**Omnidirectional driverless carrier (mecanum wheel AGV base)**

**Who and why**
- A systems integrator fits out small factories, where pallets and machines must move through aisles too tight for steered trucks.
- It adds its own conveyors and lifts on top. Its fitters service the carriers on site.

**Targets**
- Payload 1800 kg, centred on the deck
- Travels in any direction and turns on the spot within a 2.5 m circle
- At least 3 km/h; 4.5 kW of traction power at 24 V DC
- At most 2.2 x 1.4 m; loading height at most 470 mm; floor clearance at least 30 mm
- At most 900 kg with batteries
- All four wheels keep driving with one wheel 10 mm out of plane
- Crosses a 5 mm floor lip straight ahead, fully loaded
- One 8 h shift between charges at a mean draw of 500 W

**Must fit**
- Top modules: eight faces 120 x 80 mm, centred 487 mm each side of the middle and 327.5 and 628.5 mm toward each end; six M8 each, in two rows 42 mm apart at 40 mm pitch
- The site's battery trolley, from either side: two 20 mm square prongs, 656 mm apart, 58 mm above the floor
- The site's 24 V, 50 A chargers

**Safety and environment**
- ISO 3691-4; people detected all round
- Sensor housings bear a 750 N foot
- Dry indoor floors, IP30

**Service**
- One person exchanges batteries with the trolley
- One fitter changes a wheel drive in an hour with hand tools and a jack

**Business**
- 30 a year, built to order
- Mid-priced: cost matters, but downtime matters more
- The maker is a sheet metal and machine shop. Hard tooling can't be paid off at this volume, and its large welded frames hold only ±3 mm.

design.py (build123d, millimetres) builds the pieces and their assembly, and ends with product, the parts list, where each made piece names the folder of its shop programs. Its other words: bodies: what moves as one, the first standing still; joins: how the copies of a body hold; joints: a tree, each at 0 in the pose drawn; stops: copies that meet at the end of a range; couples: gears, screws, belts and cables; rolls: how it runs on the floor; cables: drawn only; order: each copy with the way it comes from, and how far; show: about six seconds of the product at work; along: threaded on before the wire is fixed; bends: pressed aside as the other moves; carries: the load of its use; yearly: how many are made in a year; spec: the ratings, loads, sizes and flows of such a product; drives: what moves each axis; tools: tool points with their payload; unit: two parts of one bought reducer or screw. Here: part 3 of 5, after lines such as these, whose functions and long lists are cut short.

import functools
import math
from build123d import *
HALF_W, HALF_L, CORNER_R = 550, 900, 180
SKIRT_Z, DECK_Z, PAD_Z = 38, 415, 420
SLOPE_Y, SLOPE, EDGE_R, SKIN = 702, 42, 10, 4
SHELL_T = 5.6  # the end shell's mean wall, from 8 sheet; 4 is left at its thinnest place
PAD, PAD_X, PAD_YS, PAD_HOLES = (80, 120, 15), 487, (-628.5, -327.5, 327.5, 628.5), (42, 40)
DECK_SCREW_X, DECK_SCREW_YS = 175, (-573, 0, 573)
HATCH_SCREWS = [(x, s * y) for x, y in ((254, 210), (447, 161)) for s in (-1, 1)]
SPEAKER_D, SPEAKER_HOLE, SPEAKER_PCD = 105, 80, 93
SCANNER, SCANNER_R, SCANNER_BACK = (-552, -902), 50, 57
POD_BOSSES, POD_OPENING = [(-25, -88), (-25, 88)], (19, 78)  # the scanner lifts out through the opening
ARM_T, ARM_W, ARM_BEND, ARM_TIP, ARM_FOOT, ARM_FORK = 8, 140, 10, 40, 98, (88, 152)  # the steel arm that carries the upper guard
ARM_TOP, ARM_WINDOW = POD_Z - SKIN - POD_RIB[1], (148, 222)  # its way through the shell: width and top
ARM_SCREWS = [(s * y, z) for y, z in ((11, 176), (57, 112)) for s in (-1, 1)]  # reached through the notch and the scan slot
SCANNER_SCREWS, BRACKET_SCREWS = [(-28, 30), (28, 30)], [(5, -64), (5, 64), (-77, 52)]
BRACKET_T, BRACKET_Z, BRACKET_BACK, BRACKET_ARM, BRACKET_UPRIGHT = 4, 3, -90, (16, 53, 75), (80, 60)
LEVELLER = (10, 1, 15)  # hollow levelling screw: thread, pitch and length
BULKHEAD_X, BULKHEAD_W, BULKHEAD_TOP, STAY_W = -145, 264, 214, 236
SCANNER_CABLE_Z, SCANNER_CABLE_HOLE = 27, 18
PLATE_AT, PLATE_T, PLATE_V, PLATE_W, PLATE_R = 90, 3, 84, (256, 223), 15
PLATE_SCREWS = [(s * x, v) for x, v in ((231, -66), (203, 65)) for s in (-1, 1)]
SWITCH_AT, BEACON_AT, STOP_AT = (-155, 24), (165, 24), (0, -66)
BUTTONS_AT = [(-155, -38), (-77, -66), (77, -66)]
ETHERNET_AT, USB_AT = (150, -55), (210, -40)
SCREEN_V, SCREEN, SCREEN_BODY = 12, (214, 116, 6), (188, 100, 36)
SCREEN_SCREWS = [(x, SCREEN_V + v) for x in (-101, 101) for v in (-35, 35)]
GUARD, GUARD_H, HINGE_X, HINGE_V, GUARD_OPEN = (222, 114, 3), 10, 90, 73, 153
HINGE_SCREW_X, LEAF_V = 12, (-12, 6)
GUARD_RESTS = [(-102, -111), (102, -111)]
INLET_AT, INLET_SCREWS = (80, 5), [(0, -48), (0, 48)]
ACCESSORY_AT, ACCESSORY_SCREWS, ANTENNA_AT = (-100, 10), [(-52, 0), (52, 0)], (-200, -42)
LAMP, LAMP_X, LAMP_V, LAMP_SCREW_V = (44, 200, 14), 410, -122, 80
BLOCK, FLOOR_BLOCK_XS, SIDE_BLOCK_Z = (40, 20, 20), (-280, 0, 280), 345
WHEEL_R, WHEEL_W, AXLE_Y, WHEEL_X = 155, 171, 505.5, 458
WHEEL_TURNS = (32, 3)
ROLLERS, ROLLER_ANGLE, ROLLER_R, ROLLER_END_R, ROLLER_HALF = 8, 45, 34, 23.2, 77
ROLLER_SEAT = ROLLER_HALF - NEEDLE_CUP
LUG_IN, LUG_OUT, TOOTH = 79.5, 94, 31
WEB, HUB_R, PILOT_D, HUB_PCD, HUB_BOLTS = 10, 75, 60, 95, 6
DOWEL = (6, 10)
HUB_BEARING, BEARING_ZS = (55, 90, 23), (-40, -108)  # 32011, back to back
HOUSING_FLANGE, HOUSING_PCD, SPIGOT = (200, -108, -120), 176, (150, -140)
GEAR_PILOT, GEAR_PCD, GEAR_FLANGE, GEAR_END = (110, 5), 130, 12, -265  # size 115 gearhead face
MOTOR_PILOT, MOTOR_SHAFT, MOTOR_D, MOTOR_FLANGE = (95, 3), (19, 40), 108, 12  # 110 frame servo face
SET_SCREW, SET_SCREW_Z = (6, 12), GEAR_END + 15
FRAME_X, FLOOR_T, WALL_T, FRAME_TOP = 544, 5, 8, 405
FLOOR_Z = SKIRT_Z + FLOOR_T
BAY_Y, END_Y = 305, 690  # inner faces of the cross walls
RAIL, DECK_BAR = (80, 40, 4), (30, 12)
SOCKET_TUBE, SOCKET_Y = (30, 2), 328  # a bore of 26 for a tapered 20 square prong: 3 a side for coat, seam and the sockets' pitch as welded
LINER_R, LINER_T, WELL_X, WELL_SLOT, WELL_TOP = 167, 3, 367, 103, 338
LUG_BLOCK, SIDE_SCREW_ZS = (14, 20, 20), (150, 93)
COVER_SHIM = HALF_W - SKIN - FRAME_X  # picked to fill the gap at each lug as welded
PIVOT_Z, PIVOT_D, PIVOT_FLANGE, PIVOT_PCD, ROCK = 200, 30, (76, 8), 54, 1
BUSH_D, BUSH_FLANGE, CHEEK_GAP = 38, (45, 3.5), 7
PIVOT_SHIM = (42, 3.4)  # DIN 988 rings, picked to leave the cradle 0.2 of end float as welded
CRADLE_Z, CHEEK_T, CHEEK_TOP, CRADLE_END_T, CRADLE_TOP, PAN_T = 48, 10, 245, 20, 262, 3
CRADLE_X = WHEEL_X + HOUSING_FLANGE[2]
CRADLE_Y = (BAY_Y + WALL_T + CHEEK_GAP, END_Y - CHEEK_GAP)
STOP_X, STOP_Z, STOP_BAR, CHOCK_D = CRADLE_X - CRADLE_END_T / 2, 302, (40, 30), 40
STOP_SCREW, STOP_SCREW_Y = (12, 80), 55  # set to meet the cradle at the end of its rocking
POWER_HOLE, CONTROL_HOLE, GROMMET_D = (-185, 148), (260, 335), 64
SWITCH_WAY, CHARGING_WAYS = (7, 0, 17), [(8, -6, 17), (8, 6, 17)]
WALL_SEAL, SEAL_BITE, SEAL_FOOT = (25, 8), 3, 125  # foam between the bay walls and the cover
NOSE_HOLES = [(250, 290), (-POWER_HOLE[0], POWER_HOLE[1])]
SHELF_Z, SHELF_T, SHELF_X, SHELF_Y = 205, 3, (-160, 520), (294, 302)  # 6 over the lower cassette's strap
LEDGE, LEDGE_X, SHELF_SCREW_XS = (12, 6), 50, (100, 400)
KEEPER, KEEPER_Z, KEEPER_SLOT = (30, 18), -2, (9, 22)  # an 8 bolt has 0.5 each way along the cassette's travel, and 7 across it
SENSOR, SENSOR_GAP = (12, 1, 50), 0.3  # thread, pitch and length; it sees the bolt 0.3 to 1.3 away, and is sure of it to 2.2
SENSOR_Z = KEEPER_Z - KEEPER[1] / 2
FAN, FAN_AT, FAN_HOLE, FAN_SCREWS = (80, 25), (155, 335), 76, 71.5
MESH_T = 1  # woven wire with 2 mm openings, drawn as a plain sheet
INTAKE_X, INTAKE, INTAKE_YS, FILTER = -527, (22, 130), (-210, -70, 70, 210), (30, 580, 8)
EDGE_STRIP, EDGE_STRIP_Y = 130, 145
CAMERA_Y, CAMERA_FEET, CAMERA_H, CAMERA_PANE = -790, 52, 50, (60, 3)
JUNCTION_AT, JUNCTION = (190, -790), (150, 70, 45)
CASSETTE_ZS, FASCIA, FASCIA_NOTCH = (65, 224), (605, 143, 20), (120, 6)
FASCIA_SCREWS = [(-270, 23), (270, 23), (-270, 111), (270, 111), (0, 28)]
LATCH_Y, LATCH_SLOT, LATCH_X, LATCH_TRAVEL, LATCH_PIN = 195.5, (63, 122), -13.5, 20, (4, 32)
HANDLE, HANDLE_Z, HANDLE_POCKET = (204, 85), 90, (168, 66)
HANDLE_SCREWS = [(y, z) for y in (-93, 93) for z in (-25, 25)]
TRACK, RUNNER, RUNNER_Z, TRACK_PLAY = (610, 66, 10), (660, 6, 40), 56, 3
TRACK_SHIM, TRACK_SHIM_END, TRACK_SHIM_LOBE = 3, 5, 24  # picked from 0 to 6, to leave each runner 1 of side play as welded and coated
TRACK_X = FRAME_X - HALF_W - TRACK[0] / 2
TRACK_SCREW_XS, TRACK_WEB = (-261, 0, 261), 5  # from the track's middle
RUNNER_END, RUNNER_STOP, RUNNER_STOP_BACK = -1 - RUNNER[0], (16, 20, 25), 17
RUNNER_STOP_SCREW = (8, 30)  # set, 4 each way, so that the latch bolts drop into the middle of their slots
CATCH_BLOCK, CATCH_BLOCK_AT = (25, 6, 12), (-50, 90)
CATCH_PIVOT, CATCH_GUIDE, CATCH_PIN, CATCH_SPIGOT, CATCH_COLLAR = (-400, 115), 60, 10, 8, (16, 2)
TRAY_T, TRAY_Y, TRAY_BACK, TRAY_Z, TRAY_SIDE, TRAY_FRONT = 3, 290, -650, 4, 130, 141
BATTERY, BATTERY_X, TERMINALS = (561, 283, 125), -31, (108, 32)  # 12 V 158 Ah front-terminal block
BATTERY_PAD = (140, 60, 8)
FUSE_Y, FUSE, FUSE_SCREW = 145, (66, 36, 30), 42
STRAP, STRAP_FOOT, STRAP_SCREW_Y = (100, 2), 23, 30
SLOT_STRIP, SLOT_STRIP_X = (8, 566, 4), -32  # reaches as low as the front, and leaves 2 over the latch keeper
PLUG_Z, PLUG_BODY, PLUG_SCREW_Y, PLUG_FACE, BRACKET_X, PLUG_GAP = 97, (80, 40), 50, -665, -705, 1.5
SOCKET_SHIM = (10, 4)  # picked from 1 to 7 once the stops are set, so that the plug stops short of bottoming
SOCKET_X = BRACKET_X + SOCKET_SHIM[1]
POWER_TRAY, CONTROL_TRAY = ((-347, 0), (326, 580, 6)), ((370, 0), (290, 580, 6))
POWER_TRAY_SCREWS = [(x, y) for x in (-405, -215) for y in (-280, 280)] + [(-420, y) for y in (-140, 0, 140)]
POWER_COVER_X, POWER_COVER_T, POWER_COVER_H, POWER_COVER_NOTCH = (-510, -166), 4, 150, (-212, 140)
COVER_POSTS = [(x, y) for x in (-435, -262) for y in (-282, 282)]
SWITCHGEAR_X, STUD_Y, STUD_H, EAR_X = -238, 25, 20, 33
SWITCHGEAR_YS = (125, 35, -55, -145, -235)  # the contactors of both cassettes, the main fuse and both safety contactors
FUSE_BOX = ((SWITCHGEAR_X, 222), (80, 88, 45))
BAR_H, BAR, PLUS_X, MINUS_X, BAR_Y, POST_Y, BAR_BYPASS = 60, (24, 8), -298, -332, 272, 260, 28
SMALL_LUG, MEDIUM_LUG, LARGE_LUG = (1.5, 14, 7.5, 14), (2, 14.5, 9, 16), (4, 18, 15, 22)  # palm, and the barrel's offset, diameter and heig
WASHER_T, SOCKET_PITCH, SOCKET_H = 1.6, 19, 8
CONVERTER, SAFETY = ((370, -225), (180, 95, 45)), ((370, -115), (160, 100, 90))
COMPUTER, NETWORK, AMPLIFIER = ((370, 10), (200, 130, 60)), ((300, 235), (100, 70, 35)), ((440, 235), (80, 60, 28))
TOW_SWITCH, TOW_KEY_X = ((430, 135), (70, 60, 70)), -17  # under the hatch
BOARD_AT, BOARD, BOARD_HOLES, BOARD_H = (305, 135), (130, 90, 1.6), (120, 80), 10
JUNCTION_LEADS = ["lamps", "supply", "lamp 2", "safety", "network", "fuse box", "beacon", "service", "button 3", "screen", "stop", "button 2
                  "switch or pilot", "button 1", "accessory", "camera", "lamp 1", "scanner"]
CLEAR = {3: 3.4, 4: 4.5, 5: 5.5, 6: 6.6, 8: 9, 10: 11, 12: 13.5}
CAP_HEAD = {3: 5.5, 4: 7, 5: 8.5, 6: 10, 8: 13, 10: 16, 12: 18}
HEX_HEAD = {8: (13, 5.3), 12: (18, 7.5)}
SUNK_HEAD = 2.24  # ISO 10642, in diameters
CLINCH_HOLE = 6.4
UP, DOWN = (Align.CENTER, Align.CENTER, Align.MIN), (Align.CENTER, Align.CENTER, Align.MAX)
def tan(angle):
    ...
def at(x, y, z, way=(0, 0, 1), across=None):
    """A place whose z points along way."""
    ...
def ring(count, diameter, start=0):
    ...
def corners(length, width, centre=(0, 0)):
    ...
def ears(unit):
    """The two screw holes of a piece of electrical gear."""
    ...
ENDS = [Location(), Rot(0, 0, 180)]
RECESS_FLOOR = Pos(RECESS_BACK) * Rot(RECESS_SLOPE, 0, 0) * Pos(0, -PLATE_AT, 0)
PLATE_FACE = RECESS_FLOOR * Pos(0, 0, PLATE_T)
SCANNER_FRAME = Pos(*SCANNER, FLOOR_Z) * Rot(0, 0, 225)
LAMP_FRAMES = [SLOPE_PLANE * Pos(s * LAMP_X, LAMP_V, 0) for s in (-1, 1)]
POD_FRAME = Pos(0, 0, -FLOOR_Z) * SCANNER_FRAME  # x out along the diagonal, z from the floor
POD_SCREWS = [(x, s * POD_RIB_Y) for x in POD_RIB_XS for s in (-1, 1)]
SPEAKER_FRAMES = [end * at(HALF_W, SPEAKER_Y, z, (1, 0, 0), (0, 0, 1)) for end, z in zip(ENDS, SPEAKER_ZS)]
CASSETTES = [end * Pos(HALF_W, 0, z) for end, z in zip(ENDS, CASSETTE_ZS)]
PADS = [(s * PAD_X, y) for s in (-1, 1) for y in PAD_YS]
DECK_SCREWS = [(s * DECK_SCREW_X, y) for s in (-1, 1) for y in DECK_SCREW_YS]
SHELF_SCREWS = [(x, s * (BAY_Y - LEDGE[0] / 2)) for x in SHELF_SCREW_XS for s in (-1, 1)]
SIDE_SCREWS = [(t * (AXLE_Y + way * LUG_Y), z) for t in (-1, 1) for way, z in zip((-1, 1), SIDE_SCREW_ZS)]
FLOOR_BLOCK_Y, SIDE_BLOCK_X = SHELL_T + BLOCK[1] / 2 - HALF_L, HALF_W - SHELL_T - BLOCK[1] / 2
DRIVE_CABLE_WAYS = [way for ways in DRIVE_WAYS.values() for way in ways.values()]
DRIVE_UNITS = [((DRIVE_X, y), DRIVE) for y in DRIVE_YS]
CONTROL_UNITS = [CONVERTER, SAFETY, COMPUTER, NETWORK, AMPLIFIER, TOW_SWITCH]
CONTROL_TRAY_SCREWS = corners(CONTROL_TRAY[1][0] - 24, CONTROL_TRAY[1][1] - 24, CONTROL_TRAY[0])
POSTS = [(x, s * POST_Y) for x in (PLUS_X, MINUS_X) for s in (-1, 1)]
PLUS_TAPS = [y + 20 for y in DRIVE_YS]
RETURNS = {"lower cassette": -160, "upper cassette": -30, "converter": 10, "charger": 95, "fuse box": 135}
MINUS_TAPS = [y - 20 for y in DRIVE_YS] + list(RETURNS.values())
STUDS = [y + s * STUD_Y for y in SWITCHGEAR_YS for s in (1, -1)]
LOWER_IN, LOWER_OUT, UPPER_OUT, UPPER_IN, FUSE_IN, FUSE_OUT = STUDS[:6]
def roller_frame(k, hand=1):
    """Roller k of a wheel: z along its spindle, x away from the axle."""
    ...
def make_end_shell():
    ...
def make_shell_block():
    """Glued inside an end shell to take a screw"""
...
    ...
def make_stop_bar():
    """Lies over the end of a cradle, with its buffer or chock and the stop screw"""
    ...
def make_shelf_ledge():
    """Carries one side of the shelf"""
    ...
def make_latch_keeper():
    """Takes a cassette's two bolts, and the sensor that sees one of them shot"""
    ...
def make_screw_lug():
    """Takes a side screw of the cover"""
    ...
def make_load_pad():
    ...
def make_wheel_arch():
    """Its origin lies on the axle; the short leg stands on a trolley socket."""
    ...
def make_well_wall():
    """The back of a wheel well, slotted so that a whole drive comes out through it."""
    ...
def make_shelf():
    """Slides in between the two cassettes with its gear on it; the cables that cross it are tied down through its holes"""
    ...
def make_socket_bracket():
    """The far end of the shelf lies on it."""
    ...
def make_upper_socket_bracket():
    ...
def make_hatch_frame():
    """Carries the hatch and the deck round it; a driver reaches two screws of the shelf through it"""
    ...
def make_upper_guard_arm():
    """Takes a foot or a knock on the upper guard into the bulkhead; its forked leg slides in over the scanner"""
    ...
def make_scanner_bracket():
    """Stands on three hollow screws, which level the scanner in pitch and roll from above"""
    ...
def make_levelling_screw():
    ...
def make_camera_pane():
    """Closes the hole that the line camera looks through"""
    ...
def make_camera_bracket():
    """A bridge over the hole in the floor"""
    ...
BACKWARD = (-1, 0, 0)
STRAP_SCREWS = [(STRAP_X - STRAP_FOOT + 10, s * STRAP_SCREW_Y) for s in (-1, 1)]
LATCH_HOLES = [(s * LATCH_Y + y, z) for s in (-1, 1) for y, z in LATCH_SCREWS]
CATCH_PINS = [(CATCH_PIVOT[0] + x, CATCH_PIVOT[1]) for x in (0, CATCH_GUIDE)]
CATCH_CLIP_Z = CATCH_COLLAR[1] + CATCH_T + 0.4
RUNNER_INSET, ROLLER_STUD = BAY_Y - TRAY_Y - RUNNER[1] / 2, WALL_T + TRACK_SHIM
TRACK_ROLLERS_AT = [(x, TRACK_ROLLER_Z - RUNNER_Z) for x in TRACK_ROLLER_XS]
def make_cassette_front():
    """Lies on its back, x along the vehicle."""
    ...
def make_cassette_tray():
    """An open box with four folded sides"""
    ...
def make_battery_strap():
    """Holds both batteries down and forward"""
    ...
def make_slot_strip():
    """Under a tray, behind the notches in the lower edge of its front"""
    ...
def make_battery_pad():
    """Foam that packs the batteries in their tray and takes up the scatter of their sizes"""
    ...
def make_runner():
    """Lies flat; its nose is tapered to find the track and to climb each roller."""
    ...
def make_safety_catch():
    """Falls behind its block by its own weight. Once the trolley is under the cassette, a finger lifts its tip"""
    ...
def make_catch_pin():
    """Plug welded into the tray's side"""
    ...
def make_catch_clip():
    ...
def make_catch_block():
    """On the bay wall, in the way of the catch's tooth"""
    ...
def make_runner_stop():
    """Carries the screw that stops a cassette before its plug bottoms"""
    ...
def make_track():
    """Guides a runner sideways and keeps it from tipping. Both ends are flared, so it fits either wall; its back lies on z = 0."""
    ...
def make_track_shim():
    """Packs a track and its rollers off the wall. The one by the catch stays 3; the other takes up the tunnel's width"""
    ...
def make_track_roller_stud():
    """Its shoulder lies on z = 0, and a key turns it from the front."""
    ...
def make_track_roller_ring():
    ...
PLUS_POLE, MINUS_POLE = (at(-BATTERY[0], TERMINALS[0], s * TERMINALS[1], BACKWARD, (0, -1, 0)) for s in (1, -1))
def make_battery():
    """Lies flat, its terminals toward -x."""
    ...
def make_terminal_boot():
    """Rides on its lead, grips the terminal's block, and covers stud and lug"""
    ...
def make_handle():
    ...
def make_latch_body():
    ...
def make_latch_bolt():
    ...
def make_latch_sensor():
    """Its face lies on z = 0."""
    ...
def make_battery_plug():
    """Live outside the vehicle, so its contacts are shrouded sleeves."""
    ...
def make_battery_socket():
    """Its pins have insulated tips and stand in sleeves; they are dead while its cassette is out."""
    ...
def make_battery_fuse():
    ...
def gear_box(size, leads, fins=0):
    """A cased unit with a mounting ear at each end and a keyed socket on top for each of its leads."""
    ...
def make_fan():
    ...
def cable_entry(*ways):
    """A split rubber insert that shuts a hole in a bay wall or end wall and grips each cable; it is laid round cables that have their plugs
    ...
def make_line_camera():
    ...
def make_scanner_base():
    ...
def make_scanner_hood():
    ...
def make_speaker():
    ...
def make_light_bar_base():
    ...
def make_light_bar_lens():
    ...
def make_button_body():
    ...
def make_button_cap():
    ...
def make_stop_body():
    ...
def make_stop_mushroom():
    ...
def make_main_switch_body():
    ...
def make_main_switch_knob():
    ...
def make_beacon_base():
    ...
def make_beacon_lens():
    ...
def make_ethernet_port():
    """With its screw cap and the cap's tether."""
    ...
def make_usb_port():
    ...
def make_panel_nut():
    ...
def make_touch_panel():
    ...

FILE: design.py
HINGE_H = GUARD_H + GUARD[2] + 2


def make_hinge_foot():
    """Its origin lies on the plate under the hinge line."""
    with BuildPart() as foot:
        with Locations((0, -3, 0)):
            Box(34, 13.5, 2.5, align=(Align.CENTER, Align.MIN, Align.MIN))
        Box(10, 6, HINGE_H, align=UP)
        with Locations((0, 0, HINGE_H)):
            Cylinder(3, 10, rotation=(0, 90, 0))
            Cylinder(1.5, 34, rotation=(0, 90, 0))
        with Locations((-HINGE_SCREW_X, LEAF_V[1]), (HINGE_SCREW_X, LEAF_V[1])):
            Hole(CLEAR[3] / 2, 3)
    return foot.part


def make_hinge_leaf():
    with BuildPart() as leaf:
        with Locations((0, 0, HINGE_H)):
            Box(34, 17, 2, align=(Align.CENTER, Align.MAX, Align.MAX))
            Cylinder(3, 34, rotation=(0, 90, 0))
            Box(10.2, 10, 10, mode=Mode.SUBTRACT)
            Cylinder(1.55, 34, rotation=(0, 90, 0), mode=Mode.SUBTRACT)
        with Locations((-HINGE_SCREW_X, LEAF_V[0]), (HINGE_SCREW_X, LEAF_V[0])):
            Hole(CLEAR[3] / 2)
    return leaf.part


def lidded_socket(flange, housing, behind, screws):
    with BuildPart() as socket:
        with BuildSketch():
            RectangleRounded(*flange, 5)
        extrude(amount=4)
        with BuildSketch():
            RectangleRounded(*housing, 4)
        extrude(amount=24)
        with BuildSketch(Plane.XY.offset(24)):  # its lid
            RectangleRounded(housing[0] + 4, housing[1] + 2, 5)
        extrude(amount=9, taper=10)
        with Locations((0, 0, 33)):
            Box(18, 18, 3, align=UP)
        Box(*behind, 22, align=DOWN)
        with Locations(screws):
            Hole(CLEAR[4] / 2)
    return socket.part


def make_charging_inlet():
    socket = lidded_socket((54, 114), (44, 82), (29, 69), INLET_SCREWS)
    with BuildPart() as part:
        add(socket)
        with Locations(at(0, 38, 30, (1, 0, 0))):  # the lid's hinge
            Cylinder(4.5, 54)
        with BuildSketch(Plane.XY.offset(14)):  # its locking lever
            with Locations((0, -10)):
                RectangleRounded(54, 52, 6, align=(Align.CENTER, Align.MAX))
                Rectangle(43, 45, align=(Align.CENTER, Align.MAX), mode=Mode.SUBTRACT)
        extrude(amount=5)
    return part.part


def make_accessory_socket():
    socket = lidded_socket((122, 48), (90, 42), (79, 29), ACCESSORY_SCREWS)
    with BuildPart() as part:
        add(socket)
        with BuildSketch(Plane.XY.offset(14)):  # its locking levers
            RectangleRounded(146, 50, 12)
            RectangleRounded(130, 40, 8, mode=Mode.SUBTRACT)
        extrude(amount=5)
    return part.part


def make_antenna():
    foot = turned((0, 26), (5, 26), (6, 24), (6, 0), (3, 0), (3, -12), (0, -12))
    with BuildPart() as antenna:
        add(foot)
        with Locations(at(0, 0, 20, (1, 0, 0))):
            Cone(5.5, 3.5, 135, align=UP)
    return antenna.part


# ======== Standard fasteners


def screw(kind, d, length):
    """ISO4762 cap, ISO10642 countersunk, ISO7380 button, ISO7045 pan or TAPPING screw."""
    r, lead = d / 2, d / 10
    if kind == "ISO10642":
        head, top = [(r, r - SUNK_HEAD * r), (SUNK_HEAD * r, 0)], 0
    elif kind == "ISO4762":
        head, top = [(r, 0), (CAP_HEAD[d] / 2, 0), (CAP_HEAD[d] / 2, 0.9 * d), (CAP_HEAD[d] / 2 - lead, d)], d
    else:
        top = d * (0.55 if kind == "ISO7380" else 0.75)
        head = [(r, 0), (0.94 * d, 0), (0.94 * d, 0.3 * top), (0.75 * d, 0.75 * top), (0.45 * d, top)]
    tip = [(lead, -length), (r, 8 * lead - length)] if kind == "TAPPING" else [(r - lead, -length), (r, lead - length)]
    blank = turned((0, -length), *tip, *head, (0, top))
    with BuildPart() as part:
        add(blank)
        with BuildSketch(Plane.XY.offset(top)):
            if kind in ("ISO7045", "TAPPING"):
                Rectangle(0.9 * d, 0.2 * d)
                Rectangle(0.2 * d, 0.9 * d)
            else:
                RegularPolygon(d * (0.4 if kind == "ISO4762" else 0.3), 6, major_radius=False)
        extrude(amount=-0.45 * d, mode=Mode.SUBTRACT)
    return part.part


def nut(d, across_flats, height):
    with BuildPart() as part:
        with BuildSketch():
            RegularPolygon(across_flats / 2, 6, major_radius=False)
            Circle(d / 2, mode=Mode.SUBTRACT)
        extrude(amount=height)
    return part.part


def make_set_screw():
    r, long = SET_SCREW[0] / 2, SET_SCREW[1]
    blank = turned((0, -long), (0.8 * r, -long), (r, 0.2 * r - long), (r, 0), (0, 0))
    with BuildPart() as part:
        add(blank)
        with BuildSketch():
            RegularPolygon(r / 2, 6, major_radius=False)
        extrude(amount=-1.5 * r, mode=Mode.SUBTRACT)
    return part.part


def washer(bore, outside, thickness):
    return turned((bore / 2, 0), (outside / 2, 0), (outside / 2, thickness), (bore / 2, thickness))


def make_wheel_washer():
    return washer(13, 24, 2.5)


def make_cover_shim():
    """Its slot opens toward -y."""
    with BuildSketch() as outline:
        Rectangle(LUG_BLOCK[1], LUG_BLOCK[0])
        with Locations((0, -5)):
            SlotCenterToCenter(10, CLEAR[5], rotation=90, mode=Mode.SUBTRACT)
    return plate(outline.sketch, COVER_SHIM)


def hexagon_screw(d, long):
    across_flats, high = HEX_HEAD[d]
    shank = turned((0, -long), (d / 2 - 0.6, -long), (d / 2, 0.6 - long), (d / 2, 0), (0, 0))
    with BuildPart() as part:
        add(shank)
        with BuildSketch():
            RegularPolygon(across_flats / 2, 6, major_radius=False)
        extrude(amount=high)
    return part.part


def make_dowel():
    r, half = DOWEL[0] / 2, DOWEL[1] / 2
    return turned((0, 0), (r - 0.8, 0), (r, 0.8), (r, 2 * half - 0.8), (r - 0.8, 2 * half), (0, 2 * half))


def make_clinch_nut():
    return turned((2.5, -0.9), (CLINCH_HOLE / 2, -0.9), (CLINCH_HOLE / 2, 0), (4.35, 0), (4.35, 2), (2.5, 2))


def make_plate_nut():
    """Stays on the shell, so that a control plate comes off from outside."""
    return turned((2.5, 0), (8, 0), (8, 1.5), (4.5, 1.5), (4.5, 10), (2.5, 10))


def make_guard_bumper():
    stem, thick, high = CLEAR[3] / 2, GUARD[2], GUARD_H - SCREEN[2]
    return turned((0, -high), (3, -high), (3.5, 0), (stem, 0), (stem, thick), (2.5, thick), (2, thick + 1.5), (0, thick + 1.5))


def make_stud():
    return turned((0, 0), (2.5, 0), (2.5, 15.4), (1.9, 16), (0, 16))


# ======== Where each copy goes

FLIP, UPRIGHT = Rot(180, 0, 0), Rot(90, 0, 0)
SIDES = (-1, 1)
OUTWARD = (1, 0, 0)


def each(frames, places):
    """Every place in every frame, frame by frame."""
    return [frame * (place if isinstance(place, Location) else Pos(place)) for frame in frames for place in places]


def raised(places, z, turn=Location()):
    return [Pos(x, y, z) * turn for x, y in places]


def on_axle(*xs):
    return each(ENDS, [at(x, -AXLE_Y, WHEEL_R, OUTWARD, (0, 1, 0)) for x in xs])


CORNER_NAMES, HANDS = ["front left", "front right", "rear right", "rear left"], (1, -1, 1, -1)
DRIVES = each(ENDS, [at(s * WHEEL_X, -AXLE_Y, WHEEL_R, (s, 0, 0), (0, 1, 0)) for s in (1, -1)])
WHEELS = [drive * Rot(0, 0, WHEEL_TURNS[hand < 0]) for drive, hand in zip(DRIVES, HANDS)]
MOTORS = each(DRIVES, [(0, 0, GEAR_END)])
ROLLER_FRAMES = [wheel * roller_frame(k, hand) for wheel, hand in zip(WHEELS, HANDS) for k in range(ROLLERS)]
ROLLER_SEATS = each(ROLLER_FRAMES, [Pos(0, 0, ROLLER_SEAT), FLIP * Pos(0, 0, ROLLER_SEAT)])
HUB_SEATS = each(DRIVES, [Pos(0, 0, BEARING_ZS[0]) * FLIP, Pos(0, 0, BEARING_ZS[1])])
PIVOTS = each(ENDS, [at(0, -BAY_Y, PIVOT_Z, (0, 1, 0), OUTWARD), at(0, -END_Y - WALL_T, PIVOT_Z, (0, -1, 0), OUTWARD)])
STOPS = each(ENDS, [(s * STOP_X, -AXLE_Y, STOP_Z) for s in (1, -1)])
SCANNERS, PANELS, LAMPS = each(ENDS, [SCANNER_FRAME]), each(ENDS, [PLATE_FACE]), each(ENDS, LAMP_FRAMES)
FRONT, REAR, PODS = PANELS[:1], PANELS[1:], each(ENDS, [POD_FRAME])
CAMERAS, JUNCTIONS = each(ENDS, [(0, CAMERA_Y, FLOOR_Z)]), each(ENDS, [(*JUNCTION_AT, FLOOR_Z)])
FLOOR_BLOCKS = [at(x, FLOOR_BLOCK_Y, FLOOR_Z, (0, 0, -1), OUTWARD) for x in FLOOR_BLOCK_XS]
SIDE_BLOCKS = [at(s * SIDE_BLOCK_X, -END_Y - WALL_T, SIDE_BLOCK_Z, (0, 1, 0), (0, 0, 1)) for s in SIDES]
HINGES = each(FRONT, [(s * HINGE_X, HINGE_V) for s in SIDES])
LEAF_HOLES, FOOT_HOLES = ([(s * HINGE_SCREW_X, v) for s in SIDES] for v in LEAF_V)
GUARD_FRAME = PLATE_FACE * Pos(0, HINGE_V, GUARD_H)
TRACKS = each(CASSETTES, [at(TRACK_X, s * (BAY_Y - TRACK_SHIM), RUNNER_Z, (0, -s, 0), (s, 0, 0)) for s in SIDES])
TRACK_ROLLERS = each(TRACKS, TRACK_ROLLERS_AT)
RUNNER_STOPS = each(CASSETTES, [at(RUNNER_END - RUNNER_STOP_BACK, s * (BAY_Y - RUNNER_INSET), RUNNER_Z, OUTWARD, (0, 0, 1)) for s in SIDES])
CATCH_SEATS = each(CASSETTES, [at(x, -TRAY_Y, z, (0, -1, 0), OUTWARD) for x, z in CATCH_PINS])
SENSOR_FACE = LATCH_X - KEEPER_SLOT[0] / 2 - SENSOR_GAP
SENSORS = each(CASSETTES, [at(SENSOR_FACE, LATCH_Y, SENSOR_Z, BACKWARD, (0, 1, 0))])
FANS = [at(FAN_AT[0], s * BAY_Y, FAN_AT[1], (0, -s, 0), OUTWARD) for s in SIDES]
STOP_TIP = PIVOT_Z + (CRADLE_TOP - PIVOT_Z) / math.cos(math.radians(ROCK)) + (STOP_X + STOP_SCREW[0] / 2 - 0.6) * tan(ROCK)
LATCHES = each(CASSETTES, [(LATCH_X, s * LATCH_Y) for s in SIDES])
FASCIAS = each(CASSETTES, [at(0, 0, 0, OUTWARD, (0, 1, 0))])
PLUGS = each(CASSETTES, [at(TRAY_BACK, 0, PLUG_Z, BACKWARD, (0, 1, 0))])
SOCKETS = each(CASSETTES, [at(SOCKET_X, 0, PLUG_Z, OUTWARD, (0, 1, 0))])
FUSES = each(CASSETTES, [at(TRAY_BACK + TRAY_T, FUSE_Y, PLUG_Z, OUTWARD, (0, 1, 0))])
PLUG_HOLES = [(s * PLUG_SCREW_Y, 0) for s in SIDES]

POWER_Z, CONTROL_Z = FLOOR_Z + POWER_TRAY[1][2], SHELF_Z + SHELF_T + CONTROL_TRAY[1][2]
BAR_Z, BATTERY_Y, BATTERY_Z = POWER_Z + BAR_H, (BATTERY[1] + BATTERY_PAD[2]) / 2, TRAY_Z + TRAY_T + BATTERY[2] / 2
BATTERIES = each(CASSETTES, [Pos(BATTERY_X, BATTERY_Y, BATTERY_Z), Pos(BATTERY_X, -BATTERY_Y, BATTERY_Z) * FLIP])
POWER_ENTRIES, CONTROL_ENTRIES = ([Pos(x, y, z) * UPRIGHT for y in (-BAY_Y, BAY_Y + WALL_T)] for x, z in (POWER_HOLE, CONTROL_HOLE))
TRUNK_ENTRIES, NOSE_ENTRIES = ([Pos(x, -END_Y, z) * UPRIGHT, Pos(-x, END_Y + WALL_T, z) * UPRIGHT] for x, z in NOSE_HOLES)  # in the end walls
WALL_TOPS = each(ENDS, [Pos(0, -BAY_Y - WALL_T, DECK_Z - SKIN + SEAL_BITE) * UPRIGHT])
MIDDLE_SEAL, OUTER_SEAL = 2 * DECK_SCREW_X - DECK_BAR[0], PAD_X - RAIL[0] / 2 - DECK_SCREW_X - DECK_BAR[0] / 2
SWITCHGEAR = [Pos(SWITCHGEAR_X, y, POWER_Z) for y in SWITCHGEAR_YS]
BAR_TOP, POWER_COVER_Z = BAR_Z + BAR[1], POWER_Z + POWER_COVER_H
TERMINALS_ON_BARS = [(PLUS_X, y) for y in PLUS_TAPS] + [(MINUS_X, y) for y in MINUS_TAPS]
HEAVY_RETURNS = {(MINUS_X, RETURNS[name]): size for name, size in (("lower cassette", LARGE_LUG), ("upper cassette", LARGE_LUG), ("charger", MEDIUM_LUG))}
LUGS = {  # at each terminal that has one: its size and its place
    **{(x, y): (HEAVY_RETURNS.get((x, y), SMALL_LUG), Pos(x, y, BAR_TOP) * Rot(0, 0, 90)) for x, y in TERMINALS_ON_BARS},
    **{(SWITCHGEAR_X, y): (size, Pos(SWITCHGEAR_X, y, z) * Rot(0, 0, 180))
       for y, z, size in ((LOWER_IN, BAR_Z, LARGE_LUG), (UPPER_IN, BAR_Z, LARGE_LUG), (FUSE_OUT, BAR_TOP, MEDIUM_LUG))},
}
TERMINAL_SEATS, STUD_SEATS = ([Pos(*p, LUGS[p][1].position.Z + LUGS[p][0][0] if p in LUGS else BAR_TOP) for p in places]
                              for places in (TERMINALS_ON_BARS, [(SWITCHGEAR_X, y) for y in STUDS]))
REAR_HOLES = [(x + u, v + w) for (x, v), holes in ((INLET_AT, INLET_SCREWS), (ACCESSORY_AT, ACCESSORY_SCREWS)) for u, w in holes]
HERE = [Location()]

PLACES = {
    "Mid floor": [Pos(0, 0, SKIRT_Z)],
    "Bay wall": [Pos(0, y, 0) * UPRIGHT for y in (-BAY_Y, BAY_Y + WALL_T)],
    "End wall": each(ENDS, [Pos(0, -END_Y, 0) * UPRIGHT]),
    "Nose floor": each(ENDS, [(0, 0, SKIRT_Z)]),
    "Bulkhead": each(SCANNERS, [at(BULKHEAD_X, 0, 0, BACKWARD, (0, -1, 0))]),
    "Bulkhead stay": each(ENDS, [(0, 0, BULKHEAD_TOP - FLOOR_T)]),
    "Shelf": [Pos(0, 0, SHELF_Z)],
    "Shelf ledge": [Pos((LEDGE_X + SHELF_X[1]) / 2, y, SHELF_Z) * Rot(0, 0, -90) for _, y in SHELF_SCREWS[:2]],
    "Shelf screw": raised(SHELF_SCREWS, SHELF_Z + SHELF_T),
    "Socket bracket": each(SOCKETS[:1], [(0, 0, -SOCKET_SHIM[1] - FLOOR_T)]),
    "Upper socket bracket": each(SOCKETS[1:], [(0, 0, -SOCKET_SHIM[1] - FLOOR_T)]),
    "Catch block": each(CASSETTES, [at(CATCH_BLOCK_AT[0], CATCH_BLOCK[2] - BAY_Y, CATCH_BLOCK_AT[1], (0, -1, 0), OUTWARD)]),
    "Latch keeper": each(CASSETTES, [(FRAME_X - HALF_W - KEEPER[0] / 2, 0, KEEPER_Z)]),
    "Runner stop": each(CASSETTES, [at(RUNNER_END - RUNNER_STOP_BACK, s * BAY_Y, RUNNER_Z, (0, -s, 0), OUTWARD) for s in SIDES]),
    "Runner stop screw": each(RUNNER_STOPS, [(0, 0, RUNNER_STOP_BACK - HEX_HEAD[8][1])]),
    "Runner stop nut": RUNNER_STOPS,
    "Trolley socket": each(ENDS, [at(s * (FRAME_X + WELL_X) / 2, -SOCKET_Y, FLOOR_Z + SOCKET_TUBE[0] / 2, OUTWARD, (0, 1, 0)) for s in (1, -1)]),
    "Well wall": on_axle(WELL_X - LINER_T, -WELL_X),
    "Wheel arch": on_axle(WELL_X, -FRAME_X),
    "Screw lug": each(ENDS, [at(s * FRAME_X, y, z, (s, 0, 0), (0, 0, 1)) for s in (1, -1) for y, z in SIDE_SCREWS[:2]]),
    "Stop bar": each(ENDS, [(s * STOP_X, -(END_Y + BAY_Y + WALL_T) / 2, STOP_Z + STOP_BAR[1]) for s in (1, -1)]),
    "Side rail": [Pos(s * PAD_X, 0, FRAME_TOP - RAIL[1] / 2) * UPRIGHT for s in SIDES],
    "Deck bar": [Pos(s * DECK_SCREW_X, 0, DECK_Z - SKIN) for s in SIDES],
    "Load pad": raised(PADS, PAD_Z - PAD[2]),
    "Hatch frame": [Pos(0, 0, FRAME_TOP)],
    "Sill": [at(FRAME_X, 0, 0, OUTWARD, (0, 1, 0))],
    "Tray stud": raised(CONTROL_TRAY_SCREWS, SHELF_Z),
    "Cradle pan": each(ENDS, [(0, -sum(CRADLE_Y) / 2, CRADLE_Z - PAN_T)]),
    "Cradle cheek": each(ENDS, [Pos(0, -y, 0) * UPRIGHT for y in (CRADLE_Y[0], CRADLE_Y[1] - CHEEK_T)]),
    "Cradle end": on_axle(CRADLE_X - CRADLE_END_T, -CRADLE_X),
    "Pivot bush": each(PIVOTS, [(0, 0, -WALL_T - CHEEK_GAP)]),
    "Pivot shim": each(PIVOTS, [(0, 0, -WALL_T - PIVOT_SHIM[1])]),
    "Pivot pin": PIVOTS,
    "Pivot screw": each(PIVOTS, raised(ring(4, PIVOT_PCD, 45), PIVOT_FLANGE[1])),
    "Buffer": STOPS[:2],
    "Buffer screw": each(STOPS[:2], [(0, 0, STOP_BAR[1])]),
    "Stop screw": each(STOPS[:2], [(0, STOP_SCREW_Y, STOP_TIP - STOP_Z + STOP_SCREW[1])]),
    "Stop nut": each(STOPS[:2], [(0, STOP_SCREW_Y, STOP_BAR[1])]),
    "Chock": STOPS[2:],
    "Chock screw": each(STOPS[2:], [(0, 0, STOP_BAR[1])]),
    "Hub housing": DRIVES,
    "Housing screw": each(DRIVES, raised(ring(6, HOUSING_PCD), HOUSING_FLANGE[1])),
    "Hub bearing cone": HUB_SEATS,
    "Hub bearing cup": HUB_SEATS,
    "Shaft seal": each(DRIVES, [(0, 0, BEARING_ZS[0] + 1)]),
    "Axle": WHEELS,
    "Hub cap": each(WHEELS, [(0, 0, WEB)]),
    "Lock nut": each(WHEELS, [Pos(0, 0, BEARING_ZS[1]) * FLIP]),
    "Gearhead case": DRIVES,
    "Gearhead output": WHEELS,
    "Gearhead input": DRIVES,
    "Gearhead screw": each(DRIVES, raised(ring(4, GEAR_PCD), SPIGOT[1] - GEAR_FLANGE, FLIP)),
    "Set screw": each(DRIVES, [at(-MOTOR_SHAFT[0] / 2 - SET_SCREW[1], 0, SET_SCREW_Z, BACKWARD)]),
    "Motor stator": MOTORS,
    "Motor rotor": MOTORS,
    "Motor brake": MOTORS,
    "Motor encoder": MOTORS,
    "Motor screw": each(MOTORS, raised(ring(4, GEAR_PCD, 45), -MOTOR_FLANGE, FLIP)),
    "Right hand dish": each(WHEELS[0::2], [FLIP, Location()]),
    "Left hand dish": each(WHEELS[1::2], [FLIP, Location()]),
    "Dowel": each(WHEELS, raised(ring(2, HUB_PCD), -DOWEL[1] / 2)),
    "Wheel washer": each(WHEELS, raised(ring(HUB_BOLTS, HUB_PCD, 30), WEB)),
    "Wheel screw": each(WHEELS, raised(ring(HUB_BOLTS, HUB_PCD, 30), WEB + 2.5)),
    "Roller core": ROLLER_FRAMES,
    "Tread": ROLLER_FRAMES,
    "Spindle": ROLLER_FRAMES,
    "Roller bearing inner": ROLLER_SEATS,
    "Roller bearing outer": ROLLER_SEATS,
    "Spindle screw": each(ROLLER_SEATS, [(0, 0, LUG_OUT - ROLLER_SEAT)]),
    "Cover": HERE,
    "Cover shim": [at(s * FRAME_X, y, z, (s, 0, 0), (0, 0, s * math.copysign(1, y - math.copysign(AXLE_Y, y)))) for s in SIDES for y, z in SIDE_SCREWS],
    "Cover screw": raised(DECK_SCREWS, DECK_Z) + [at(s * HALF_W, y, z, (s, 0, 0)) for s in SIDES for y, z in SIDE_SCREWS],
    "Pad seal": raised(PADS, DECK_Z),
    "Hatch": [Pos(0, 0, DECK_Z - SKIN)],
    "Hatch screw": raised(HATCH_SCREWS, DECK_Z),
    "Speaker": SPEAKER_FRAMES,
    "Speaker screw": each(SPEAKER_FRAMES, raised(ring(3, SPEAKER_PCD), 4)),
    "End shell": ENDS,
    "Shell block": each(ENDS, FLOOR_BLOCKS + SIDE_BLOCKS),
    "Shell screw": each(ENDS, each(FLOOR_BLOCKS, [(0, 0, FLOOR_T)]) + each(SIDE_BLOCKS, [(0, 0, WALL_T)])),
    "Upper guard": ENDS,
    "Upper guard arm": PODS,
    "Upper guard screw": each(PODS, raised(POD_SCREWS, ARM_TOP - ARM_T, FLIP)),
    "Arm screw": each(PODS, [at(BULKHEAD_X + ARM_T, y, z, OUTWARD) for y, z in ARM_SCREWS]),
    "Lower guard": ENDS,
    "Lower guard screw": each(SCANNERS, raised(POD_BOSSES, -FLOOR_T, FLIP)),
    "Scanner bracket": SCANNERS,
    "Scanner base": SCANNERS,
    "Scanner hood": SCANNERS,
    "Scanner screw": each(SCANNERS, [at(-SCANNER_BACK - BRACKET_T, y, z, BACKWARD) for y, z in SCANNER_SCREWS]),
    "Levelling screw": each(SCANNERS, BRACKET_SCREWS),
    "Levelling nut": each(SCANNERS, raised(BRACKET_SCREWS, BRACKET_Z + BRACKET_T)),
    "Scanner foot screw": each(SCANNERS, raised(BRACKET_SCREWS, LEVELLER[2])),
    "Camera pane": CAMERAS,
    "Camera bracket": CAMERAS,
    "Line camera": each(CAMERAS, [(0, 0, CAMERA_H)]),
    "Camera screw": each(CAMERAS, raised([(-17, 0), (17, 0)], CAMERA_H + 2)),
    "Camera foot screw": each(CAMERAS, raised([(s * CAMERA_FEET, 0) for s in SIDES], 2)),
    "Junction box": JUNCTIONS,
    "Junction screw": each(ENDS, raised(ears((JUNCTION_AT, JUNCTION)), FLOOR_Z + 3)),
    "Light bar base": LAMPS,
    "Light bar lens": LAMPS,
    "Light bar screw": each(LAMPS, raised([(0, s * LAMP_SCREW_V) for s in SIDES], -SHELL_T, FLIP)),
    "Front plate": [ENDS[0] * RECESS_FLOOR],
    "Rear plate": [ENDS[1] * RECESS_FLOOR],
    "Plate screw": each(PANELS, PLATE_SCREWS),
    "Plate nut": each(PANELS, raised(PLATE_SCREWS, -PLATE_T - SHELL_T, FLIP)),
    "Main switch body": each(FRONT, [SWITCH_AT]),
    "Main switch knob": each(FRONT, [SWITCH_AT]),
    "Button body": each(FRONT, BUTTONS_AT),
    "Red cap": each(FRONT, BUTTONS_AT[:1]),
    "Blue cap": each(FRONT, BUTTONS_AT[1:2]),
    "Green cap": each(FRONT, BUTTONS_AT[2:]),
    "Stop body": each(PANELS, [STOP_AT]),
    "Stop mushroom": each(PANELS, [STOP_AT]),
    "Beacon base": each(PANELS, [BEACON_AT]),
    "Beacon lens": each(PANELS, [BEACON_AT]),
    "Ethernet port": each(FRONT, [Pos(ETHERNET_AT) * Rot(0, 0, -8)]),
    "USB port": each(FRONT, [USB_AT]),
    "Panel nut": each(FRONT, raised([SWITCH_AT, *BUTTONS_AT, STOP_AT, BEACON_AT, ETHERNET_AT, USB_AT], -PLATE_T, FLIP)),
    "Rear panel nut": each(REAR, raised([STOP_AT, BEACON_AT], -PLATE_T, FLIP)),
    "Touch panel": each(FRONT, [(0, SCREEN_V)]),
    "Touch panel screw": each(FRONT, raised(SCREEN_SCREWS, -PLATE_T, FLIP)),
    "Screen guard": [GUARD_FRAME],
    "Hinge foot": HINGES,
    "Hinge leaf": HINGES,
    "Hinge screw": each(HINGES, raised(FOOT_HOLES, -PLATE_T, FLIP)),
    "Hinge nut": each(HINGES, raised(FOOT_HOLES, 2.5)),
    "Guard screw": each(HINGES, raised(LEAF_HOLES, HINGE_H)),
    "Guard nut": each(HINGES, raised(LEAF_HOLES, GUARD_H, FLIP)),
    "Guard bumper": each([GUARD_FRAME], GUARD_RESTS),
    "Charging inlet": each(REAR, [INLET_AT]),
    "Accessory socket": each(REAR, [ACCESSORY_AT]),
    "Inlet screw": each(REAR, raised(REAR_HOLES, 4)),
    "Inlet nut": each(REAR, raised(REAR_HOLES, -PLATE_T, FLIP)),
    "Antenna": each(REAR, [ANTENNA_AT]),
    "Antenna nut": each(REAR, raised([ANTENNA_AT], -PLATE_T, FLIP)),
    "Track shim": each(TRACKS, [(0, 0, -TRACK_SHIM)]),
    "Track": TRACKS,
    "Track screw": each(TRACKS, [(x, 0, TRACK_WEB) for x in TRACK_SCREW_XS]),
    "Track roller stud": TRACK_ROLLERS,
    "Track roller ring": TRACK_ROLLERS,
    "Latch sensor": SENSORS,
    "Sensor nut": each(SENSORS, [(0, 0, SENSOR_FACE + HALF_W - FRAME_X + KEEPER[0])]),
    "Fan mesh": FANS,
    "Fan": each(FANS, [(0, 0, MESH_T)]),
    "Fan screw": each(FANS, raised(corners(FAN_SCREWS, FAN_SCREWS), FAN[1] + MESH_T)),
    "Intake mesh": [Pos(INTAKE_X, 0, FLOOR_Z)],
    "Filter mat": [Pos(INTAKE_X, 0, FLOOR_Z + MESH_T)],
    "Socket shim": each(SOCKETS, raised(PLUG_HOLES, -SOCKET_SHIM[1])),
    "Battery socket": SOCKETS,
    "Socket screw": each(SOCKETS, raised(PLUG_HOLES, 5)),
    "Cassette tray": CASSETTES,
    "Runner": each(CASSETTES, [Pos(RUNNER_END, y, RUNNER_Z) * UPRIGHT for y in (-TRAY_Y, TRAY_Y + RUNNER[1])]),
    "Catch pin": CATCH_SEATS,
    "Safety catch": each(CATCH_SEATS[::2], [(0, 0, CATCH_COLLAR[1] + 0.2)]),
    "Catch clip": each(CATCH_SEATS, [(0, 0, CATCH_CLIP_Z)]),
    "Clinch nut": each(CASSETTES, [
        *(at(-FASCIA[2] - TRAY_T, y, z, BACKWARD) for y, z in FASCIA_SCREWS + LATCH_HOLES),
        *(at(TRAY_BACK, FUSE_Y + s * FUSE_SCREW, PLUG_Z, BACKWARD) for s in SIDES),
        *(at(TRAY_BACK + TRAY_T, s * PLUG_SCREW_Y, PLUG_Z, OUTWARD) for s in SIDES),
        *raised(STRAP_SCREWS, TRAY_Z, FLIP)]),
    "Slot strip": each(CASSETTES, [(SLOT_STRIP_X, 0, TRAY_Z)]),
    "Cassette front": each(FASCIAS, [(0, 0, -FASCIA[2])]),
    "Front screw": each(FASCIAS, FASCIA_SCREWS),
    "Handle": each(FASCIAS, [(0, HANDLE_Z)]),
    "Handle screw": each(FASCIAS, [(y, HANDLE_Z + z, 2) for y, z in HANDLE_SCREWS]),
    "Latch body": LATCHES,
    "Latch bolt": LATCHES,
    "Latch screw": each(FASCIAS, raised(LATCH_HOLES, 2 - FASCIA[2])),
    "Battery": BATTERIES,
    "Plus boot": each(BATTERIES, [PLUS_POLE]),
    "Minus boot": each(BATTERIES, [MINUS_POLE]),
    "Battery pad": each(CASSETTES, [
        *(at(BATTERY_X, s * 90, BATTERY_Z, OUTWARD, (0, 1, 0)) for s in SIDES),
        *(at(BATTERY_X - x, -BATTERY_PAD[2] / 2, BATTERY_Z, (0, 1, 0), OUTWARD) for x in (100, BATTERY[0] - 100))]),
    "Battery strap": CASSETTES,
    "Strap screw": each(CASSETTES, raised(STRAP_SCREWS, TRAY_Z + TRAY_T + STRAP[1])),
    "Battery fuse": FUSES,
    "Fuse screw": each(FUSES, [(s * FUSE_SCREW, 0, 3) for s in SIDES]),
    "Battery plug": PLUGS,
    "Plug screw": each(PLUGS, raised(PLUG_HOLES, 5)),
    "Front nose entry": NOSE_ENTRIES[:1],
    "Rear nose entry": NOSE_ENTRIES[1:],
    "Front power entry": POWER_ENTRIES[:1],
    "Rear power entry": POWER_ENTRIES[1:],
    "Front control entry": CONTROL_ENTRIES[:1] + TRUNK_ENTRIES[:1],
    "Rear control entry": CONTROL_ENTRIES[1:] + TRUNK_ENTRIES[1:],
    "Middle seal": WALL_TOPS,
    "Outer seal": each(WALL_TOPS, [(s * (PAD_X - RAIL[0] / 2 - OUTER_SEAL / 2), 0) for s in SIDES]),
    "Side seal": each(WALL_TOPS, [Pos(0, 0, WALL_SEAL[1] / 2) * Rot(0, turn, 0) * Pos(HALF_W - SKIN + SEAL_BITE, 0) for turn in (0, 180)]),
    "Bulkhead grommet": each(SCANNERS, [at(BULKHEAD_X, 0, SCANNER_CABLE_Z, BACKWARD)]),
    "Edge strip": [Pos(SHELF_X[0], s * EDGE_STRIP_Y, SHELF_Z) for s in SIDES],
    "Power tray": [Pos(0, 0, FLOOR_Z)],
    "Power tray screw": raised(POWER_TRAY_SCREWS, POWER_Z),
    "Servo drive": raised([place for place, _ in DRIVE_UNITS], POWER_Z),
    "Main fuse": SWITCHGEAR[2:3],
    "Fuse box": raised([FUSE_BOX[0]], POWER_Z),
    "Contactor": SWITCHGEAR[:2] + SWITCHGEAR[3:],
    "Power gear screw": raised([p for unit in [*DRIVE_UNITS, FUSE_BOX] for p in ears(unit)], POWER_Z + 3) + each(SWITCHGEAR, [(s * EAR_X, 0, 3) for s in SIDES]),
    "Insulator": raised(POSTS, POWER_Z),
    "Joining bar": [Pos(SWITCHGEAR_X, 0, BAR_Z)],
    "Link bar": [Pos(SWITCHGEAR_X, (a + b) / 2, BAR_Z) for a, b in zip(SWITCHGEAR_YS[2:], SWITCHGEAR_YS[3:])],
    "Plus bar": [Pos(PLUS_X, 0, BAR_Z)],
    "Minus bar": [Pos(MINUS_X, 0, BAR_Z)],
    "Bar screw": raised(POSTS, BAR_TOP),
    "Small lug": [place for size, place in LUGS.values() if size == SMALL_LUG],
    "Medium lug": [place for size, place in LUGS.values() if size == MEDIUM_LUG],
    "Large lug": [place for size, place in LUGS.values() if size == LARGE_LUG],
    "Terminal washer": TERMINAL_SEATS + STUD_SEATS,
    "Bar nut": each(STUD_SEATS, [(0, 0, WASHER_T)]),
    "Terminal screw": each(TERMINAL_SEATS, [(0, 0, WASHER_T)]),
    "Cover post": raised(COVER_POSTS, POWER_Z),
    "Power cover": [Pos(0, 0, POWER_COVER_Z)],
    "Power cover screw": raised(COVER_POSTS, POWER_COVER_Z + POWER_COVER_T),
    "Control tray": [Pos(0, 0, SHELF_Z + SHELF_T)],
    "Control tray nut": raised(CONTROL_TRAY_SCREWS, CONTROL_Z),
    "Converter": raised([CONVERTER[0]], CONTROL_Z),
    "Safety controller": raised([SAFETY[0]], CONTROL_Z),
    "Navigation computer": raised([COMPUTER[0]], CONTROL_Z),
    "Network switch": raised([NETWORK[0]], CONTROL_Z),
    "Amplifier": raised([AMPLIFIER[0]], CONTROL_Z),
    "Tow switch": raised([TOW_SWITCH[0]], CONTROL_Z),
    "Control gear screw": raised([p for unit in CONTROL_UNITS for p in ears(unit)], CONTROL_Z + 3),
    "Board spacer": raised(corners(*BOARD_HOLES, BOARD_AT), CONTROL_Z),
    "Signal board": [Pos(*BOARD_AT, CONTROL_Z + BOARD_H)],
    "Board screw": raised(corners(*BOARD_HOLES, BOARD_AT), CONTROL_Z + BOARD_H + BOARD[2]),
}

SCREWS = {
    "Pivot screw": ("ISO10642", 8, 16),
    "Buffer screw": ("ISO4762", 8, 40),
    "Chock screw": ("ISO4762", 8, 80),
    "Housing screw": ("ISO4762", 10, 30),
    "Gearhead screw": ("ISO4762", 8, 25),
    "Motor screw": ("ISO4762", 8, 25),
    "Wheel screw": ("ISO4762", 12, 35),
    "Spindle screw": ("ISO10642", 8, 25),
    "Cover screw": ("ISO10642", 5, 16),
    "Hatch screw": ("ISO10642", 5, 10),
    "Speaker screw": ("ISO10642", 4, 8),
    "Shell screw": ("TAPPING", 4.8, 19),
    "Upper guard screw": ("TAPPING", 5.5, 19),
    "Arm screw": ("ISO4762", 8, 16),
    "Lower guard screw": ("TAPPING", 4.8, 19),
    "Scanner screw": ("ISO4762", 5, 12),
    "Scanner foot screw": ("ISO4762", 5, 20),
    "Camera screw": ("ISO4762", 4, 8),
    "Camera foot screw": ("ISO4762", 5, 8),
    "Junction screw": ("ISO4762", 4, 8),
    "Light bar screw": ("ISO7045", 4, 12),
    "Plate screw": ("ISO7380", 5, 16),
    "Touch panel screw": ("ISO7045", 3, 6),
    "Hinge screw": ("ISO10642", 3, 8),
    "Guard screw": ("ISO7045", 3, 8),
    "Inlet screw": ("ISO7045", 4, 12),
    "Track screw": ("ISO10642", 5, 16),
    "Socket screw": ("ISO4762", 5, 16),
    "Front screw": ("ISO10642", 5, 25),
    "Handle screw": ("TAPPING", 3.5, 16),
    "Latch screw": ("ISO7045", 5, 8),
    "Fuse screw": ("ISO4762", 5, 8),
    "Strap screw": ("ISO4762", 5, 8),
    "Plug screw": ("ISO4762", 5, 10),
    "Power tray screw": ("ISO4762", 5, 10),
    "Power gear screw": ("ISO4762", 4, 8),
    "Bar screw": ("ISO4762", 5, 16),
    "Terminal screw": ("ISO4762", 8, 16),
    "Power cover screw": ("ISO7380", 5, 12),
    "Shelf screw": ("ISO4762", 5, 8),
    "Fan screw": ("ISO4762", 4, 30),
    "Control gear screw": ("ISO4762", 4, 8),
    "Board screw": ("ISO7045", 3, 6),
}


def copies(name, piece=None):
    """A piece in all its places; a screw is made from its size."""
    piece = screw(*SCREWS[name]) if piece is None else piece
    return [place * piece for place in PLACES[name]]


if __name__ == "__main__":
    assembly = Compound(children=[
        *copies("Mid floor", make_mid_floor()),  # Mid floor
        *copies("Bay wall", make_bay_wall()),  # Bay wall
        *copies("End wall", make_end_wall()),  # End wall
        *copies("Nose floor", make_nose_floor()),  # Nose floor
        *copies("Bulkhead", make_bulkhead()),  # Bulkhead
        *copies("Bulkhead stay", make_bulkhead_stay()),  # Bulkhead stay
        *copies("Shelf", make_shelf()),  # Shelf
        *copies("Shelf ledge", make_shelf_ledge()),  # Shelf ledge
        *copies("Shelf screw"),  # Shelf screw
        *copies("Socket bracket", make_socket_bracket()),  # Socket bracket
        *copies("Upper socket bracket", make_upper_socket_bracket()),  # Upper socket bracket
        *copies("Catch block", make_catch_block()),  # Catch block
        *copies("Latch keeper", make_latch_keeper()),  # Latch keeper
        *copies("Runner stop", make_runner_stop()),  # Runner stop
        *copies("Runner stop screw", hexagon_screw(*RUNNER_STOP_SCREW)),  # Runner stop screw
        *copies("Runner stop nut", nut(8, 13, 6.8)),  # Runner stop nut
        *copies("Trolley socket", make_trolley_socket()),  # Trolley socket
        *copies("Well wall", make_well_wall()),  # Well wall
        *copies("Wheel arch", make_wheel_arch()),  # Wheel arch
        *copies("Screw lug", make_screw_lug()),  # Screw lug
        *copies("Stop bar", make_stop_bar()),  # Stop bar
        *copies("Side rail", make_side_rail()),  # Side rail
        *copies("Deck bar", make_deck_bar()),  # Deck bar
        *copies("Load pad", make_load_pad()),  # Load pad
        *copies("Hatch frame", make_hatch_frame()),  # Hatch frame
        *copies("Sill", make_sill()),  # Sill
        *copies("Tray stud", make_stud()),  # Tray stud
        *copies("Cradle pan", make_cradle_pan()),  # Cradle pan
        *copies("Cradle cheek", make_cradle_cheek()),  # Cradle cheek
        *copies("Cradle end", make_cradle_end()),  # Cradle end
        *copies("Pivot bush", make_pivot_bush()),  # Pivot bush
        *copies("Pivot shim", washer(PIVOT_D + 0.1, *PIVOT_SHIM)),  # Pivot shim
        *copies("Pivot pin", make_pivot_pin()),  # Pivot pin
        *copies("Pivot screw"),  # Pivot screw
        *copies("Buffer", make_buffer()),  # Buffer
        *copies("Buffer screw"),  # Buffer screw
        *copies("Stop screw", hexagon_screw(*STOP_SCREW)),  # Stop screw
        *copies("Stop nut", nut(12, 18, 10.8)),  # Stop nut
        *copies("Chock", make_chock()),  # Chock
        *copies("Chock screw"),  # Chock screw
        *copies("Hub housing", make_hub_housing()),  # Hub housing
        *copies("Housing screw"),  # Housing screw
        *copies("Hub bearing cone", make_hub_bearing_cone()),  # Hub bearing cone
        *copies("Hub bearing cup", make_hub_bearing_cup()),  # Hub bearing cup
        *copies("Shaft seal", make_shaft_seal()),  # Shaft seal
        *copies("Axle", make_axle()),  # Axle
        *copies("Hub cap", make_hub_cap()),  # Hub cap
        *copies("Lock nut", make_lock_nut()),  # Lock nut
        *copies("Gearhead case", make_gearhead_case()),  # Gearhead case
        *copies("Gearhead output", make_gearhead_output()),  # Gearhead output
        *copies("Gearhead input", make_gearhead_input()),  # Gearhead input
        *copies("Gearhead screw"),  # Gearhead screw
        *copies("Set screw", make_set_screw()),  # Set screw
        *copies("Motor stator", make_motor_stator()),  # Motor stator
        *copies("Motor rotor", make_motor_rotor()),  # Motor rotor
        *copies("Motor brake", make_motor_brake()),  # Motor brake
        *copies("Motor encoder", make_motor_encoder()),  # Motor encoder
        *copies("Motor screw"),  # Motor screw
        *copies("Right hand dish", make_right_hand_dish()),  # Right hand dish
        *copies("Left hand dish", make_left_hand_dish()),  # Left hand dish

        *copies("Dowel", make_dowel()),  # Dowel
        *copies("Wheel washer", make_wheel_washer()),  # Wheel washer
        *copies("Wheel screw"),  # Wheel screw
        *copies("Roller core", make_roller_core()),  # Roller core
        *copies("Tread", make_tread()),  # Tread
        *copies("Spindle", make_spindle()),  # Spindle
        *copies("Roller bearing inner", make_roller_bearing_inner()),  # Roller bearing inner
        *copies("Roller bearing outer", make_roller_bearing_outer()),  # Roller bearing outer
        *copies("Spindle screw"),  # Spindle screw
        *copies("Cover", make_cover()),  # Cover
        *copies("Cover shim", make_cover_shim()),  # Cover shim
        *copies("Cover screw"),  # Cover screw
        *copies("Pad seal", make_pad_seal()),  # Pad seal
        *copies("Hatch", make_hatch()),  # Hatch
        *copies("Hatch screw"),  # Hatch screw
        *copies("Speaker", make_speaker()),  # Speaker
        *copies("Speaker screw"),  # Speaker screw
        *copies("End shell", make_end_shell()),  # End shell
        *copies("Shell block", make_shell_block()),  # Shell block
        *copies("Shell screw"),  # Shell screw
        *copies("Upper guard", make_upper_guard()),  # Upper guard
        *copies("Upper guard arm", make_upper_guard_arm()),  # Upper guard arm
        *copies("Upper guard screw"),  # Upper guard screw
        *copies("Arm screw"),  # Arm screw
        *copies("Lower guard", make_lower_guard()),  # Lower guard
        *copies("Lower guard screw"),  # Lower guard screw
        *copies("Scanner bracket", make_scanner_bracket()),  # Scanner bracket
        *copies("Scanner base", make_scanner_base()),  # Scanner base
        *copies("Scanner hood", make_scanner_hood()),  # Scanner hood
        *copies("Scanner screw"),  # Scanner screw
        *copies("Levelling screw", make_levelling_screw()),  # Levelling screw
        *copies("Levelling nut", nut(10, 16, 5)),  # Levelling nut
        *copies("Scanner foot screw"),  # Scanner foot screw
        *copies("Camera pane", make_camera_pane()),  # Camera pane
        *copies("Camera bracket", make_camera_bracket()),  # Camera bracket
        *copies("Line camera", make_line_camera()),  # Line camera
        *copies("Camera screw"),  # Camera screw
        *copies("Camera foot screw"),  # Camera foot screw
        *copies("Junction box", gear_box(JUNCTION, JUNCTION_LEADS)),  # Junction box
        *copies("Junction screw"),  # Junction screw
        *copies("Light bar base", make_light_bar_base()),  # Light bar base
        *copies("Light bar lens", make_light_bar_lens()),  # Light bar lens
        *copies("Light bar screw"),  # Light bar screw
        *copies("Front plate", make_front_plate()),  # Front plate
        *copies("Rear plate", make_rear_plate()),  # Rear plate
        *copies("Plate screw"),  # Plate screw
        *copies("Plate nut", make_plate_nut()),  # Plate nut
        *copies("Main switch body", make_main_switch_body()),  # Main switch body
        *copies("Main switch knob", make_main_switch_knob()),  # Main switch knob
        *copies("Button body", make_button_body()),  # Button body
        *copies("Red cap", make_button_cap()),  # Red cap
        *copies("Blue cap", make_button_cap()),  # Blue cap
        *copies("Green cap", make_button_cap()),  # Green cap
        *copies("Stop body", make_stop_body()),  # Stop body
        *copies("Stop mushroom", make_stop_mushroom()),  # Stop mushroom
        *copies("Beacon base", make_beacon_base()),  # Beacon base
        *copies("Beacon lens", make_beacon_lens()),  # Beacon lens
        *copies("Ethernet port", make_ethernet_port()),  # Ethernet port
        *copies("USB port", make_usb_port()),  # USB port
        *copies("Panel nut", make_panel_nut()),  # Panel nut
        *copies("Rear panel nut", make_panel_nut()),  # Rear panel nut
        *copies("Touch panel", make_touch_panel()),  # Touch panel
        *copies("Touch panel screw"),  # Touch panel screw
        *copies("Screen guard", make_screen_guard()),  # Screen guard
        *copies("Hinge foot", make_hinge_foot()),  # Hinge foot
        *copies("Hinge leaf", make_hinge_leaf()),  # Hinge leaf
        *copies("Hinge screw"),  # Hinge screw
        *copies("Hinge nut", nut(3, 5.5, 2.4)),  # Hinge nut
        *copies("Guard screw"),  # Guard screw
        *copies("Guard nut", nut(3, 5.5, 2.4)),  # Guard nut
        *copies("Guard bumper", make_guard_bumper()),  # Guard bumper
        *copies("Charging inlet", make_charging_inlet()),  # Charging inlet
        *copies("Accessory socket", make_accessory_socket()),  # Accessory socket
        *copies("Inlet screw"),  # Inlet screw
        *copies("Inlet nut", nut(4, 7, 3.2)),  # Inlet nut
        *copies("Antenna", make_antenna()),  # Antenna
        *copies("Antenna nut", nut(6, 10, 3)),  # Antenna nut
        *copies("Track shim", make_track_shim()),  # Track shim
        *copies("Track", make_track()),  # Track
        *copies("Track screw"),  # Track screw
        *copies("Track roller stud", make_track_roller_stud()),  # Track roller stud
        *copies("Track roller ring", make_track_roller_ring()),  # Track roller ring
        *copies("Latch sensor", make_latch_sensor()),  # Latch sensor
        *copies("Sensor nut", nut(12, 18, 6)),  # Sensor nut
        *copies("Fan mesh", make_fan_mesh()),  # Fan mesh
        *copies("Fan", make_fan()),  # Fan
        *copies("Fan screw"),  # Fan screw
        *copies("Intake mesh", make_intake_mesh()),  # Intake mesh
        *copies("Filter mat", make_filter_mat()),  # Filter mat
        *copies("Socket shim", washer(5.1, *SOCKET_SHIM)),  # Socket shim
        *copies("Battery socket", make_battery_socket()),  # Battery socket
        *copies("Socket screw"),  # Socket screw
        *copies("Cassette tray", make_cassette_tray()),  # Cassette tray
        *copies("Runner", make_runner()),  # Runner
        *copies("Catch pin", make_catch_pin()),  # Catch pin
        *copies("Safety catch", make_safety_catch()),  # Safety catch
        *copies("Catch clip", make_catch_clip()),  # Catch clip
        *copies("Clinch nut", make_clinch_nut()),  # Clinch nut
        *copies("Slot strip", make_slot_strip()),  # Slot strip
        *copies("Cassette front", make_cassette_front()),  # Cassette front
        *copies("Front screw"),  # Front screw
        *copies("Handle", make_handle()),  # Handle
        *copies("Handle screw"),  # Handle screw
        *copies("Latch body", make_latch_body()),  # Latch body
        *copies("Latch bolt", make_latch_bolt()),  # Latch bolt
        *copies("Latch screw"),  # Latch screw
        *copies("Battery", make_battery()),  # Battery
        *copies("Plus boot", make_terminal_boot()),  # Plus boot
        *copies("Minus boot", make_terminal_boot()),  # Minus boot
        *copies("Battery pad", make_battery_pad()),  # Battery pad
        *copies("Battery strap", make_battery_strap()),  # Battery strap
        *copies("Strap screw"),  # Strap screw
        *copies("Battery fuse", make_battery_fuse()),  # Battery fuse
        *copies("Fuse screw"),  # Fuse screw
        *copies("Battery plug", make_battery_plug()),  # Battery plug
        *copies("Plug screw"),  # Plug screw
        *copies("Front nose entry", cable_entry(SWITCH_WAY)),  # Front nose entry
        *copies("Rear nose entry", cable_entry(*CHARGING_WAYS)),  # Rear nose entry
        *copies("Front power entry", cable_entry(*DRIVE_CABLE_WAYS, SWITCH_WAY)),  # Front power entry
